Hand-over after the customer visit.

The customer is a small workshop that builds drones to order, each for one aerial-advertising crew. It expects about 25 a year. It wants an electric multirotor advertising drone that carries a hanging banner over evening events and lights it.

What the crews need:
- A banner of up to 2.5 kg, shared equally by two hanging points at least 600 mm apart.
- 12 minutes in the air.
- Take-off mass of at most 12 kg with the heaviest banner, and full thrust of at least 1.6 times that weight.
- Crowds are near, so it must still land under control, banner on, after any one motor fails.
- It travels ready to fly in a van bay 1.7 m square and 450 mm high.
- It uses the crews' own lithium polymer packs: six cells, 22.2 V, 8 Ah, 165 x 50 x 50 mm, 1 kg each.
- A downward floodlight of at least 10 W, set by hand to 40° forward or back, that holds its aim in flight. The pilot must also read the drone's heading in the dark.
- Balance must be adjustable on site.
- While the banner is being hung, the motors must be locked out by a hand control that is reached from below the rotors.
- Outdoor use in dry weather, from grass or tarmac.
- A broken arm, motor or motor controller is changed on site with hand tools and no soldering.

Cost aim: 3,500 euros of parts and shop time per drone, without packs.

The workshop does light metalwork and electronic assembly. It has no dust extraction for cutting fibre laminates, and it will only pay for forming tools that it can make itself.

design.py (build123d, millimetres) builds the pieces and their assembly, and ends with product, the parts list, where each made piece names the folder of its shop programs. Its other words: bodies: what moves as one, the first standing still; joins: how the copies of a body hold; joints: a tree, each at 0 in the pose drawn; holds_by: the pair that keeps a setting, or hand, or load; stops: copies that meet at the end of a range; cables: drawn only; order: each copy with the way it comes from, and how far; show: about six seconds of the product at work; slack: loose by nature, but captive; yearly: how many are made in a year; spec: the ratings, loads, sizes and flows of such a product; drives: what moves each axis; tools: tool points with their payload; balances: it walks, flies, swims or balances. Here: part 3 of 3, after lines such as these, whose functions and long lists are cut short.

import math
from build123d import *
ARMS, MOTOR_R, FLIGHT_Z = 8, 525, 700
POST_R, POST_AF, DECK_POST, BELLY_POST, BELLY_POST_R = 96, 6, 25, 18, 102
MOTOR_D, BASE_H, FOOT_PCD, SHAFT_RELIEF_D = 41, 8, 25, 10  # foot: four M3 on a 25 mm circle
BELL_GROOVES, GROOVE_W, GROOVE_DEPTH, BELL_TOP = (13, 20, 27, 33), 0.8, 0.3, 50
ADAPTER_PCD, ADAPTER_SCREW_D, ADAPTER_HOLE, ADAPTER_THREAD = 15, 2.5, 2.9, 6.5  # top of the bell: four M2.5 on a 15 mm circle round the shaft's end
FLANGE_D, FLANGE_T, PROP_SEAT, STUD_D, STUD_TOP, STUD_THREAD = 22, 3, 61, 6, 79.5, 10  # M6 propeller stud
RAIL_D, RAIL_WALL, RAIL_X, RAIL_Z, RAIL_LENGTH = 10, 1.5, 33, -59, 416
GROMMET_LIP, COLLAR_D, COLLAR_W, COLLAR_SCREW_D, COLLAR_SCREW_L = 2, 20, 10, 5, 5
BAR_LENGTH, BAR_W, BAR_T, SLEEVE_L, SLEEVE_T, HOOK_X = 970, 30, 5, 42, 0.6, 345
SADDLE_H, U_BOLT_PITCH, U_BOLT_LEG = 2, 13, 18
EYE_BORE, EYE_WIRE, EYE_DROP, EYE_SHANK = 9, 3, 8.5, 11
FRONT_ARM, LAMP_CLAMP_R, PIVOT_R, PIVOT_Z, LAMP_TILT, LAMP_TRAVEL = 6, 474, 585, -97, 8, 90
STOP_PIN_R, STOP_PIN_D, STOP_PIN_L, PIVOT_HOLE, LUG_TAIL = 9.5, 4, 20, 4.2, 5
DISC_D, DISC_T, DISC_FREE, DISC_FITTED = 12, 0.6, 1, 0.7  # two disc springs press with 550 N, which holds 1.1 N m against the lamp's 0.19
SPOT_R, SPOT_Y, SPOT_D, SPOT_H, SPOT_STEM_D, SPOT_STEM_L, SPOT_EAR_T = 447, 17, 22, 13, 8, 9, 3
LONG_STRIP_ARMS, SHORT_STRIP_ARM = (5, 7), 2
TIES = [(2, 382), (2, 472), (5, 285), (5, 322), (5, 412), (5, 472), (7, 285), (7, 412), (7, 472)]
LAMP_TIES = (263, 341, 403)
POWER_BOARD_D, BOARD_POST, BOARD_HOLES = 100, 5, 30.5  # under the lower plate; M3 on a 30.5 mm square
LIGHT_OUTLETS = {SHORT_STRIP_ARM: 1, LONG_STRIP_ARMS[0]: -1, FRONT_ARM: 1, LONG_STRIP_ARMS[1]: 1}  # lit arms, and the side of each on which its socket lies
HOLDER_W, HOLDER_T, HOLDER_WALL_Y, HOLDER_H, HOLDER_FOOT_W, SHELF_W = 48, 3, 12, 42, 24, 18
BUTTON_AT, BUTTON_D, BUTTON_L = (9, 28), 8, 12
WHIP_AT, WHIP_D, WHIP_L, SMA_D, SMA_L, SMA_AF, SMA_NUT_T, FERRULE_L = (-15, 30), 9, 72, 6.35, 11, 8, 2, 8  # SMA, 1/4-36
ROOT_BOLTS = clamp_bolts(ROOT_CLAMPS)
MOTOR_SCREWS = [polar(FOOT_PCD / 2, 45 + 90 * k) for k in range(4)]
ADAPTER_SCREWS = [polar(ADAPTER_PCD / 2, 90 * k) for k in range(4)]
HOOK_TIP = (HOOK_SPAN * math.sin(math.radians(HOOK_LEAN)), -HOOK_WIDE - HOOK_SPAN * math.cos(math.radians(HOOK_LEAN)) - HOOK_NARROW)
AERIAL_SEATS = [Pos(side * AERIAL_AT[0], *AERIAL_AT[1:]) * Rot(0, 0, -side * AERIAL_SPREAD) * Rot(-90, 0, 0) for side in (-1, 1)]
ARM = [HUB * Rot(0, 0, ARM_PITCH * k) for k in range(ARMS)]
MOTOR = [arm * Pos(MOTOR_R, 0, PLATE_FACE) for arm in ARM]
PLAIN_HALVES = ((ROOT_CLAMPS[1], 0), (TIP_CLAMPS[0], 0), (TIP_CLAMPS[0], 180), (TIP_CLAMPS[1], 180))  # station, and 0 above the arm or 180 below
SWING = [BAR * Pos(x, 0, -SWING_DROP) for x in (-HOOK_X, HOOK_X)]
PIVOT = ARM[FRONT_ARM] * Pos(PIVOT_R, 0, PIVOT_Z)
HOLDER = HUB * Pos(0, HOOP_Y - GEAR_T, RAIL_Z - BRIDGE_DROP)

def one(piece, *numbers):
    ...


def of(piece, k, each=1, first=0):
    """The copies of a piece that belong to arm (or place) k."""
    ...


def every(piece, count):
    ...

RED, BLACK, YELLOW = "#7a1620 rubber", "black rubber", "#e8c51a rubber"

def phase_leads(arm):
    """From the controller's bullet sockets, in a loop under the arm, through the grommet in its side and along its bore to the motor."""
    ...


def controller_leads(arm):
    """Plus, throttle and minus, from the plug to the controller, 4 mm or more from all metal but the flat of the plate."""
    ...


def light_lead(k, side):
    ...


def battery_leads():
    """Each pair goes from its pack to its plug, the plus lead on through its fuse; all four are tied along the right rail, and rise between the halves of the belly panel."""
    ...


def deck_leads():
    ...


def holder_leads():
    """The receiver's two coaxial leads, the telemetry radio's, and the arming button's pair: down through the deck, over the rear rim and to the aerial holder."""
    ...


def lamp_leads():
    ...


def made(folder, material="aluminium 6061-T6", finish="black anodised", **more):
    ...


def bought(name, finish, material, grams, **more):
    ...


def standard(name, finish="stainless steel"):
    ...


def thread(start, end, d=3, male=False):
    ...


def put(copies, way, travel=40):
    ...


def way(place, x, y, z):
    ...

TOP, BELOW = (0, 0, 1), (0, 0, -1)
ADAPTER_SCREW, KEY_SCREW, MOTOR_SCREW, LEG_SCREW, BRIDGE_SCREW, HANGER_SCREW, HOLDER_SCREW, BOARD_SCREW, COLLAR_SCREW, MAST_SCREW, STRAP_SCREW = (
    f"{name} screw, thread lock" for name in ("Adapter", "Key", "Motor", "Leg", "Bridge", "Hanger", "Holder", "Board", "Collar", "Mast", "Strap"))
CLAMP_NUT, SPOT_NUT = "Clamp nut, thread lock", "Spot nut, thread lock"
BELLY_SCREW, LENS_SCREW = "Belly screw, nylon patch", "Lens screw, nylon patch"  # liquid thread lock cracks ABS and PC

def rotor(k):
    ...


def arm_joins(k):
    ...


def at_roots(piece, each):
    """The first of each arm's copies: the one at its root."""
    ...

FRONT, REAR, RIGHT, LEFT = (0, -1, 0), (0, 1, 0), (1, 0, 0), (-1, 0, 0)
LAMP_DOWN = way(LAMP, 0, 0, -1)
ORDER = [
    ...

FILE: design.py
    {"group": "holder", "steps": [
        {"put": ["Aerial holder-1"]}, put(["Arming button-1"], REAR, 20), put(["Button nut-1"], FRONT, 20), put(["Whip socket-1"], TOP, 20), put(["Whip nut-1"], BELOW, 15),
        put(["Whip aerial-1"], BELOW, 20), *(put(of("Receiver aerial", k), way(HOLDER * seat, 0, 0, 1), 30) for k, seat in enumerate(AERIAL_SEATS))]},
    {"group": "lamp", "steps": [
        {"put": ["Heat sink-1"]}, put(["Stop pin-1"], LEFT), put(["Thermal pad-1"], LAMP_DOWN), put(["Lamp board-1"], LAMP_DOWN), put(["Lens array-1"], LAMP_DOWN),
        put(every(LENS_SCREW, 3), LAMP_DOWN, 25)]},
    {"group": "bar", "steps": [{"put": ["Crossbar-1"]}, put(["Bar sleeve-1"], LEFT, 50), put(["Bar sleeve-2"], RIGHT, 50)]},
    {"put": ["Lower plate-1"]},
    put(every("Rail hanger", 4) + every("Belly post", ARMS) + every("Board spacer", 4), BELOW), put(every(HANGER_SCREW, 8) + every(BELLY_SCREW, ARMS) + every(BOARD_SCREW, 4), TOP, 20),
    # The root bolts fix the lower halves and locate the rest. Each arm is laid into its open clamps, with its tip on a stand and its key hole in view;
    # the keyed half seats only when its key is in that hole, which sets the arm's reach and turn
    put(every("Root clamp", 2 * ARMS), TOP), put(every("Root bolt", len(ROOT_BOLTS) * ARMS), BELOW, 45),
    *(put([f"@arm {k + 1}"], TOP, 60) for k in range(ARMS)), put([f"@key {k + 1}" for k in range(ARMS)] + at_roots("Tube clamp", len(PLAIN_HALVES)), TOP),
    put(["@top"], TOP), put(every("Root nut", len(ROOT_BOLTS) * ARMS), TOP, 15),
    put(["@board"], BELOW, 60), put(every("Board nut", 4), BELOW, 15),
    *(put(of("Controller plug", k), way(ARM[k], 1, 0, 0), 10) for k in range(ARMS)), put(every("Speed controller", ARMS), BELOW),
    put(["@deck"], TOP), put(of("Deck screw", 1, 4), TOP, 15), put(["Mast-1"], TOP), put(["Antenna dish-1"], TOP), put(["GPS antenna-1"], TOP),
    # The antenna's lead is laid in at the deck's rim and its slit grommet is pressed in round it; its JST GH plug passes the front harness grommet
    put(["Deck grommet-1"], TOP, 15),
    put(one("Rail grommet", 1, 3), FRONT, 15), put(one("Rail grommet", 2, 4), REAR, 15),
    put(every("Rail collar", 4), BELOW, 25), put(every("Rail", 2), FRONT, 320), put(every(COLLAR_SCREW, 4), BELOW, 15),
    put(["@hoop 1"], FRONT, 60), put(["@hoop 2"], REAR, 60), put(every("Skid", 2), FRONT, 400),
    put(every(LEG_SCREW, 4), TOP, 25), put(of(LEG_SCREW, 1, 4), BELOW, 20),
    put(of("Rubber foot", 0, 2), FRONT), put(of("Rubber foot", 1, 2), REAR),
    put(["Status clip-1"], FRONT), put(["Status lamp-1"], TOP, 30), {"put": ["Front strap-1"], "in_place": "tied"}, put([f"{STRAP_SCREW}-1"], BELOW, 15),
    put(["@holder"], REAR, 60), put([f"{HOLDER_SCREW}-1"], BELOW, 15),
    put(every("Bar saddle", 2), TOP, 15), {"put": ["@bar"], "path": [[0, 0, 10], [BAR_LENGTH, 0, 0]]}, put(every("U-bolt", 2), BELOW), put(every("Bar washer", 4), TOP, 15), put(every("Bar nut", 4), TOP, 15),
    put(["Battery pad-1"], TOP, 15),
    put(["Lamp saddle-1"], BELOW), put(of("Tube clamp", 0, 2, len(PLAIN_HALVES) * ARMS), TOP, 20), put(of("Clamp bolt", ARMS, 4), TOP),
    put(every("Saddle washer", 4), BELOW, 15), put(every("Saddle nut", 4), BELOW, 15), put(every("Spot lamp", 2), BELOW), put(every(SPOT_NUT, 2), TOP, 25),
    put(["Lamp strut-1"], LEFT, 20), put(["Friction washer-1"], RIGHT, 20), put(["@lamp"], RIGHT), put(["Friction washer-2"], RIGHT, 20), put(["Lamp strut-2"], RIGHT, 20),
    put(["Disc spring-1"], LEFT, 15), put(every("Strut bolt", 2) + ["Pivot bolt-1"], LEFT, 35), put(["Disc spring-2"], RIGHT, 15), put(every("Strut nut", 2) + ["Pivot nut-1"], RIGHT, 15),
    put(["Lamp driver-1", "Short light strip-1", *every("Long light strip", 2)], BELOW, 20),
    {"put": every("Lead tie", ARMS) + every("Cable tie", len(TIES)) + every("Lamp tie", len(LAMP_TIES)) + ["Driver tie-1", "Rail tie-1"], "in_place": "tied"},
    # The covers go on before the packs, when every lead in the frame is plugged in
    {"put": ["Cover-1"], "path": [[0, 0, 22], [0, 200, 0]]}, put(every("Cover screw", 4), TOP, 15),
    put(["Belly panel-1"], RIGHT, 130), put(["Belly panel-2"], LEFT, 130), put(of(BELLY_SCREW, 1, ARMS), BELOW, 15),
    put(["Battery-2"], FRONT, 60), put(["Battery-1"], FRONT, 60), {"put": every("Battery strap", 2), "in_place": "tied"},
    put([*every("Battery plug", 2), *every("Battery socket", 2), *every("Plug contact", 4), *every("Pack fuse", 2), "Balance plug-1"], RIGHT),
    put(["@hanger 1", "@hanger 2"], BELOW, 20), put(every("Eye nut", 2), TOP, 15), {"put": every("Banner line", 2), "in_place": "tied"},
    # The propeller nuts take 1.5 N m, and are checked before each day's flying
    put([*every("Propeller CW", 4), *every("Propeller CCW", 4)], TOP), put(every("Prop washer", ARMS), TOP, 15), put(every("Prop nut", ARMS), TOP, 15),
]

BRIGHT, CASE, WEBBING = "bright anodised aluminium", "black plastic", "#3b3e3a fabric"
MOTOR_UNIT = "brushless outrunner motor 41 x 50, stator 35 x 16, N42SH magnets, 400 rpm/V, 22.2 V 500 W, sensorless, balanced, with 600 mm leads and 3.5 mm bullet plugs"
LAMP_STOPS = [side * LAMP_TRAVEL / 2 - LAMP_TILT for side in (-1, 1)]
SNAP_HOOK, XT90 = "snap hook 5 x 72 with sprung gate", "XT90-S anti-spark plug and socket 90 A, sleeved"
LAMP_PARTS = ["Heat sink-1", "Stop pin-1", "Thermal pad-1", "Lamp board-1", "Lens array-1", *every(LENS_SCREW, 3)]


def spin(turns, **others):
    return {**{f"rotor {k + 1}": 360 * turns for k in range(ARMS)}, **{name.replace("_", " "): value for name, value in others.items()}}


product = {
    "name": "Octocopter advertising drone",
    "yearly": 25,
    "balances": True,
    "pieces": {
        "Lower plate": made("lower_plate"), "Upper plate": made("upper_plate"), "Deck": made("deck"),
        "Belly panel": made("belly_panel", "ABS", CASE), "Cover": made("cover", "PC", CASE),
        "Arm": made("arm"), "Tube clamp": made("tube_clamp"), "Keyed clamp": made("keyed_clamp"), "Root clamp": made("root_clamp"), "Motor plate": made("motor_plate"),
        "Prop adapter": made("prop_adapter", "aluminium 7075-T6", BRIGHT, threads=[thread((0, 0, STUD_TOP), (0, 0, STUD_TOP - STUD_THREAD), STUD_D, True)]),
        "Power board": made("power_board", "FR4", "green"), "Lamp board": made("lamp_board", "FR4", "white"),
        "Damping pad": made("damping_pad", "foam", "dark grey foam"), "Battery pad": made("battery_pad", "foam", "dark grey foam"),
        "Mast foot": made("mast_foot", finish=BRIGHT), "Mast": made("mast", "aluminium 7075-T6", BRIGHT), "Antenna dish": made("antenna_dish", finish=BRIGHT),
        "Rail hanger": made("rail_hanger"), "Rail": made("rail", "aluminium 7075-T6"), "Bridge": made("bridge"), "Leg": made("leg"), "Skid": made("skid", "aluminium 7075-T6"),
        "Status clip": made("status_clip", "PA12", CASE), "Aerial holder": made("aerial_holder", "PA12", CASE),
        "Crossbar": made("crossbar"), "Bar saddle": made("bar_saddle", "PA12", CASE),
        "Lamp saddle": made("lamp_saddle", "PA12", CASE), "Lamp strut": made("lamp_strut", finish=BRIGHT), "Heat sink": made("heat_sink"),
        "Thermal pad": made("thermal_pad", "silicone", "light grey rubber"),
        "Motor base": bought(MOTOR_UNIT, "black anodised", "aluminium 6061-T6", 31, threads=[thread((x, y, 0), (x, y, BASE_H)) for x, y in MOTOR_SCREWS]),
        "Motor stator": bought(MOTOR_UNIT, "steel", "electrical steel M270-35A", 48), "Stator winding": bought(MOTOR_UNIT, "copper", "copper", 30),
        "Motor bell": bought(MOTOR_UNIT, BRIGHT, "aluminium 6061-T6", 34, threads=[thread((x, y, BELL_TOP), (x, y, BELL_TOP - ADAPTER_THREAD), ADAPTER_SCREW_D) for x, y in ADAPTER_SCREWS]),
        "Flux ring": bought(MOTOR_UNIT, "nickel", "mild steel S235", 38), "Rotor magnets": bought(MOTOR_UNIT, "nickel", "NdFeB", 11),
        "Propeller CW": bought("propeller 14.5 x 5.5, fibre-filled nylon, 8 mm bore with two flats, clockwise", "#24251f plastic", "PA6-GF30", 26),
        "Propeller CCW": bought("propeller 14.5 x 5.5, fibre-filled nylon, 8 mm bore with two flats, anticlockwise", "#24251f plastic", "PA6-GF30", 26),
        "Prop washer": standard("ISO7089 M6", "blackened steel"), "Prop nut": standard("ISO7040 M6", "blackened steel"),
        "Speed controller": bought("brushless motor driver (ESC) 6S 40 A with 3.5 mm bullet sockets, sleeved", "#e6dcc0 plastic", "FR4", 28),
        "Controller socket": bought("XT60IPW-M board socket 30 A with signal contact", "#d9a514 plastic", "PA6", 3.5),
        "Controller plug": bought("XT60I-F plug 30 A with signal contact, sleeved", "#d9a514 plastic", "PA6", 3.5),
        "Receiver aerial": bought("receiver aerial 2.4 GHz, 31 mm tip in a 3 mm tube, on 350 mm of coaxial lead", CASE, "PA6", 1.5),
        "Whip aerial": bought("whip aerial 915 MHz, SMA", BLACK, "TPU", 7, threads=[thread((0, 0, 0), (0, 0, HOLDER_T + SMA_NUT_T - SMA_L - 1), SMA_D)]),
        "Whip socket": bought("SMA bulkhead socket on 300 mm of coaxial lead", "nickel", "brass C360", 3, threads=[thread((0, 0, 0), (0, 0, -SMA_L), SMA_D, True)]),
        "Whip nut": bought("SMA nut 1/4-36", "nickel", "brass C360", 0.4, threads=[thread((0, 0, 0), (0, 0, SMA_NUT_T), SMA_D)]),
        "Regulator": bought("step-down regulator 6S to 5 V 5 A", CASE, "ABS", 22),
        "Flight controller": bought("flight controller 5 V with IMU and barometer", "#b3201c plastic", "ABS", 40),
        "Receiver": bought("radio receiver 2.4 GHz 5 V", CASE, "ABS", 12), "Telemetry radio": bought("telemetry radio 915 MHz 5 V", "#2a5a9c plastic", "ABS", 16),
        "Buzzer": bought("buzzer 5 V", CASE, "ABS", 2), "GPS antenna": bought("GPS receiver and compass 5 V, on a lead with a JST GH 6 plug", CASE, "ABS", 30),
        "Arming button": bought("arming and stop push button 5 V, M8", "#b3201c plastic", "PA6", 4, threads=[thread((0, 0, 0), (0, 0, -10), BUTTON_D, True)]),
        "Status lamp": bought("status LED module 5 V 1 W", "light grey plastic", "PC", 12),
        "Battery": bought("lithium polymer battery 6S 22.2 V 8 Ah with balance lead", "#20262e plastic", "lithium polymer", 1000),
        "Battery plug": bought(XT90, "#4a1418 plastic", "PA6", 3), "Battery socket": bought(XT90, "#4a1418 plastic", "PA6", 3), "Plug contact": bought(XT90, "brass", "brass C360", 4.5),
        "Pack fuse": bought("in-line MIDI fuse 80 A 32 V, sleeved", CASE, "PA6", 8),
        "Balance plug": bought("JST XH 7-pin balance plug", "white plastic", "PA6", 1),
        "Lens array": bought("LED lens array 2 x 6", "#efe3c8 plastic", "PC", 32),
        "Spot lamp": bought("LED spot lamp 24 V 1.5 W, M8 stem", "aluminium", "aluminium 6061-T6", 12, threads=[thread((0, 0, 0), (0, 0, SPOT_STEM_L), SPOT_STEM_D, True)]),
        "Lamp driver": bought("constant-current LED driver 700 mA 16 W with 24 V through-outlet", "#2a1c10 plastic", "ABS", 18),
        "Long light strip": bought("LED strip 24 V 1.6 W, 170 long, self-adhesive", "#ead9b0 plastic", "PVC", 4),
        "Short light strip": bought("LED strip 24 V 1 W, 110 long, self-adhesive", "#ead9b0 plastic", "PVC", 3),
        "Lead sleeve": bought("rubber sleeve grommet 12 x 10 x 4", BLACK, "rubber EPDM", 0.4), "Deck grommet": bought("slit rubber grommet 8 x 4 x 1.5", BLACK, "rubber EPDM", 0.3),
        "Harness grommet": bought("rubber grommet 22 x 18 x 1.5", BLACK, "rubber EPDM", 1),
        "Tube plug": bought("rubber plug for tube 20 x 1.2", BLACK, "rubber EPDM", 0.8),

        "Wire grommet": bought("rubber grommet 12 x 10 x 1.2", BLACK, "rubber EPDM", 0.2), "Rail grommet": bought("rubber grommet 14 x 6 for 10 mm tube", BLACK, "rubber EPDM", 1),
        "Rubber foot": bought("rubber skid bumper 25 x 10 x 18", "#33332f rubber", "rubber EPDM", 8),
        "Bar sleeve": bought("rubber end cap for flat bar 30 x 5", BLACK, "rubber EPDM", 2),
        **{name: bought("cable tie 3.6 x 150", CASE, "PA6", 0.5, flexible=True) for name in ("Cable tie", "Lead tie", "Lamp tie", "Rail tie", "Driver tie")},
        "Battery strap": bought("hook-and-loop strap 22 x 400", WEBBING, "fabric", 8),
        "Front strap": bought("hook-and-loop strap 22 x 250", "#414a52 fabric", "fabric", 5),
        "U-bolt": bought("U-bolt M3 for 10 mm tube", "stainless steel", "stainless steel 304", 3,
                         threads=[thread((side * U_BOLT_PITCH / 2, 0, U_BOLT_LEG), (side * U_BOLT_PITCH / 2, 0, 6), male=True) for side in (-1, 1)]),
        "Eye bolt": bought("eye bolt M4 x 11", "stainless steel", "stainless steel 304", 4, threads=[thread((0, 0, 0), (0, 0, EYE_SHANK), 4, True)]),
        "Snap hook": bought(SNAP_HOOK, "#e4dcc4 paint", "aluminium 7075-T6", 7), "Hook gate": bought(SNAP_HOOK, BRIGHT, "aluminium 7075-T6", 2),
        "S-clip": bought("S-clip 3 x 40 with two gates", "stainless steel", "stainless steel 304", 6),
        "Banner line": bought("braided polyester cord 4 mm", "#eef2f6 fabric", "fabric", 5),
        "Deck post": bought("nylon spacer M3 x 25", "white plastic", "PA6", 0.7, threads=[thread((0, 0, 0), (0, 0, DECK_POST))]),
        "Belly post": bought("aluminium spacer M3 x 18", "black anodised", "aluminium 6061-T6", 1.2, threads=[thread((0, 0, 0), (0, 0, BELLY_POST))]),
        "Board spacer": bought("aluminium spacer M3 x 5", "black anodised", "aluminium 6061-T6", 0.3, threads=[thread((0, 0, 0), (0, 0, BOARD_POST))]),
        "Rail collar": bought("set collar for 10 mm tube, 10.1 x 20 x 10, aluminium", "black anodised", "aluminium 6061-T6", 6, threads=[thread((0, -COLLAR_D / 2, 0), (0, -RAIL_D / 2, 0), COLLAR_SCREW_D)]),
        "Stop pin": bought("slotted spring pin ISO 8752 4 x 20", "stainless steel", "stainless spring steel 301", 1.2),
        "Mast pin": bought("slotted spring pin ISO 8752 2 x 5", "stainless steel", "stainless spring steel 301", 0.1),
        "Disc spring": bought(f"disc spring {DISC_D} x {PIVOT_HOLE} x {DISC_T}, free height {DISC_FREE}", "stainless steel", "stainless spring steel 301", 0.5),
        "Friction washer": bought("fibre friction washer 4.3 x 9 x 0.5", "#7a3a22 plastic", "phenolic laminate", 0.05),
        "Root bolt": bought("socket cap screw M3 x 35, threaded to the head", "stainless steel", "stainless steel 304", 2, threads=[thread((0, 0, 0), (0, 0, -35), male=True)]),
        ADAPTER_SCREW: standard("ISO4762 M2.5x8"), COLLAR_SCREW: standard("ISO4026 M5x5", "blackened steel"), "Cover nut": standard("CLINCH M3"),
        "Clamp bolt": standard("ISO4762 M3x30"), "Strut bolt": standard("ISO4762 M3x25"), "Pivot bolt": standard("ISO4762 M4x30"),
        KEY_SCREW: standard("ISO7380 M3x6", "blackened steel"), "Cover screw": standard("ISO7380 M3x6", "blackened steel"), HOLDER_SCREW: standard("ISO4762 M3x8"),
        LEG_SCREW: standard("ISO7380 M3x16"), BRIDGE_SCREW: standard("ISO4762 M4x12"), MOTOR_SCREW: standard("ISO4762 M3x8"), HANGER_SCREW: standard("ISO4762 M3x8"),
        BELLY_SCREW: standard("ISO7380 M3x6", "blackened steel"), BOARD_SCREW: standard("ISO4762 M3x14"), LENS_SCREW: standard("ISO7380 M3x16"),
        **{name: standard("ISO7380 M3x8") for name in ("Deck screw", MAST_SCREW, STRAP_SCREW)},
        **{name: standard("ISO10511 M3") for name in ("Root nut", "Saddle nut", "Board nut", "Bar nut", "Strut nut")},
        CLAMP_NUT: standard("ISO4032 M3"), "Saddle washer": standard("ISO7089 M3"), "Bar washer": standard("ISO7089 M3"), "Eye nut": standard("ISO10511 M4"), "Pivot nut": standard("ISO10511 M4"),
        "Button nut": standard("ISO4035 M8x0.75"), SPOT_NUT: standard("ISO4035 M8x0.75"),
    },
    "bodies": {
        "frame": ["Lower plate-1"], **{f"rotor {k + 1}": rotor(k) for k in range(ARMS)}, "lamp": LAMP_PARTS,
        **{f"{side} hanger": [f"Snap hook-{n}", f"Hook gate-{n}", f"S-clip-{n}", f"Banner line-{n}"] for n, side in ((1, "left"), (2, "right"))},
    },
    "joins": [
        *(join for k in range(ARMS) for join in arm_joins(k)),
        *([grommet, "Deck-1", "snap"] for grommet in ("Deck grommet-1", *every("Harness grommet", 3))), *([nut, "Deck-1", "press"] for nut in every("Cover nut", 4)),
        ["Mast pin-1", "Mast foot-1", "press"], *([aerial, "Aerial holder-1", "glue"] for aerial in every("Receiver aerial", 2)),
        ["Regulator-1", "Upper plate-1", "glue"], ["Flight controller-1", "Damping pad-1", "glue"],
        *([unit, "Deck-1", "glue"] for unit in ("Damping pad-1", "Receiver-1", "Telemetry radio-1", "Buzzer-1")),
        ["Mast-1", "Mast foot-1", "glue"], ["Mast-1", "Antenna dish-1", "glue"], ["GPS antenna-1", "Antenna dish-1", "glue"],
        *([f"Rail grommet-{n}", f"Rail hanger-{n}", "snap"] for n in range(1, 5)), *([f"Rail grommet-{n}", f"Rail-{(n + 1) // 2}", "press"] for n in range(1, 5)),
        *([f"Leg-{n}", f"{tube}-{side}", "clamp"] for n, side in ((1, 2), (2, 1), (3, 1), (4, 2)) for tube in ("Rail", "Skid")),
        *([f"Rubber foot-{n}", f"Skid-{2 - n % 2}", "press"] for n in range(1, 5)),
        ["Status clip-1", "Rail-1", "glue"], ["Status lamp-1", "Status clip-1", "glue"], ["Battery pad-1", "Crossbar-1", "glue"],
        *([strap, held, "tie"] for strap in every("Battery strap", 2) for held in ("Crossbar-1", "Battery-1", "Battery-2")),
        *([f"Bar sleeve-{n}", "Crossbar-1", "press"] for n in (1, 2)),
        *([f"U-bolt-{n}", f"Skid-{n}", "clamp"] for n in (1, 2)),
        *([f"S-clip-{n}", f"Snap hook-{n}", "linked"] for n in (1, 2)), *([f"Banner line-{n}", f"S-clip-{n}", "linked"] for n in (1, 2)),
        ["Stop pin-1", "Heat sink-1", "press"],
        ["Rail tie-1", "Rail-2", "tie"],
        *([tie, f"Arm-{FRONT_ARM + 1}", "tie"] for tie in every("Lamp tie", len(LAMP_TIES))),
        *(["Driver tie-1", held, "tie"] for held in (f"Arm-{FRONT_ARM + 1}", "Lamp driver-1")),
        *([f"Long light strip-{n + 1}", f"Arm-{k + 1}", "glue"] for n, k in enumerate(LONG_STRIP_ARMS)), ["Short light strip-1", f"Arm-{SHORT_STRIP_ARM + 1}", "glue"],
    ],
    "joints": [
        *({"name": f"rotor {k + 1}", "type": "hinge", "on": "frame", "moves": f"rotor {k + 1}", "at": list(MOTOR[k].position), "axis": [0, 0, 1 if k % 2 else -1]} for k in range(ARMS)),
        {"name": "lamp aim", "type": "hinge", "on": "frame", "moves": "lamp", "at": list(PIVOT.position), "axis": [1, 0, 0], "range": LAMP_STOPS,
         "holds_by": ["Friction washer-1", "Heat sink-1"]},
        *({"name": f"{side} swing", "type": "hinge", "on": "frame", "moves": f"{side} hanger", "at": list(place.position), "axis": [1, 0, 0], "range": [-90, 90], "slack": True,
           "holds_by": "load"} for side, place in zip(("left", "right"), SWING)),
    ],
    "stops": [{"joint": "lamp aim", "at": at, "between": ["Stop pin-1", "Lamp strut-1"]} for at in LAMP_STOPS],
    "drives": [{"joint": f"rotor {k + 1}", "by": [f"Motor stator-{k + 1}", f"Rotor magnets-{k + 1}"], "rated": 0.4, "peak": 0.6, "speed": 42000, "brake": False} for k in range(ARMS)],
    "tools": [{"on": f"Snap hook-{n + 1}", "at": list((place * Pos(HOOK_TIP[0], 0, HOOK_TIP[1])).position), "payload_kg": 1.25} for n, place in enumerate(SWING)],
    # Pack rail, 22.2 V, 70 to 90 A in a loaded hover and 180 A for seconds: two 8 Ah packs, each by a 90 A XT90-S plug, an 80 A fuse right behind it and two 10 AWG leads to the power board.
    #   A fuse bears its half of the peak for minutes, and the whole hover for as long as a landing takes if the other pack drops out.
    #   No cut-out sits in the packs, as it would drop the craft: the flight controller reads the board's voltage divider, warns at 21 V and lands at 20.4 V.
    #   Motors 1 to 8, 23 A at peak: 40 A speed controllers, each on two 14 AWG leads and a throttle lead from a keyed XT60I plug on the power board, and three 14 AWG phase leads through its arm.
    #   The controllers read the rotors' place from the windings; there are no brakes or encoders.
    # Light rail, 22.2 V, 1 A, fused and switched on the power board: three light strips and the lamp driver, which feeds the lamp board (700 mA) and both spot lamps.
    #   The board's two strings of six Samsung LH181B take 350 mA each; the diodes are rated 1.4 A, so that one string bears it all if the other opens.
    # 5 V rail, 5 A, from the regulator, which has its own fuse on the power board: flight controller, and through it receiver, telemetry radio, GPS, buzzer and status lamp.
    # Radio: the receiver has two aerials at right angles and the telemetry radio a whip, all on coaxial leads, on the holder below the plates.
    # The arming button enables and cuts the throttle signals, and is pressed with the rotors at rest; they start on the transmitter's command, once the crew stands clear.
    #   The transmitter's kill command stops them. Each controller also stops its motor when its throttle signal fails, and the battery plugs cut the power.
    "cables": [*(cable for place in ARM for cable in phase_leads(place) + controller_leads(place)), *(light_lead(*outlet) for outlet in LIGHT_OUTLETS.items()),
               *battery_leads(), *deck_leads(), *holder_leads(), *lamp_leads()],
    "order": ORDER,
    "show": [{"move": {"lamp aim": 30}, "seconds": 1}, {"light": True, "seconds": 0.3}, {"move": spin(1), "seconds": 0.9, "steady": True},
             {"move": spin(3, left_swing=25, right_swing=25), "seconds": 1.3, "steady": True}, {"move": spin(5, left_swing=-25, right_swing=-25), "seconds": 1.3, "steady": True},
             {"move": spin(7, left_swing=0, right_swing=0), "seconds": 1.3, "steady": True}],
    "spec": {"grams": 7000, "volts": 22.2, "watts": 1500, "run_hours": 0.2, "use": "drone, outdoor", "rpm": 4500,
             "loads": [{"on": f"Motor base-{k + 1}", "newtons": 25, "way": [0, 0, 1]} for k in (0, FRONT_ARM)]},
}
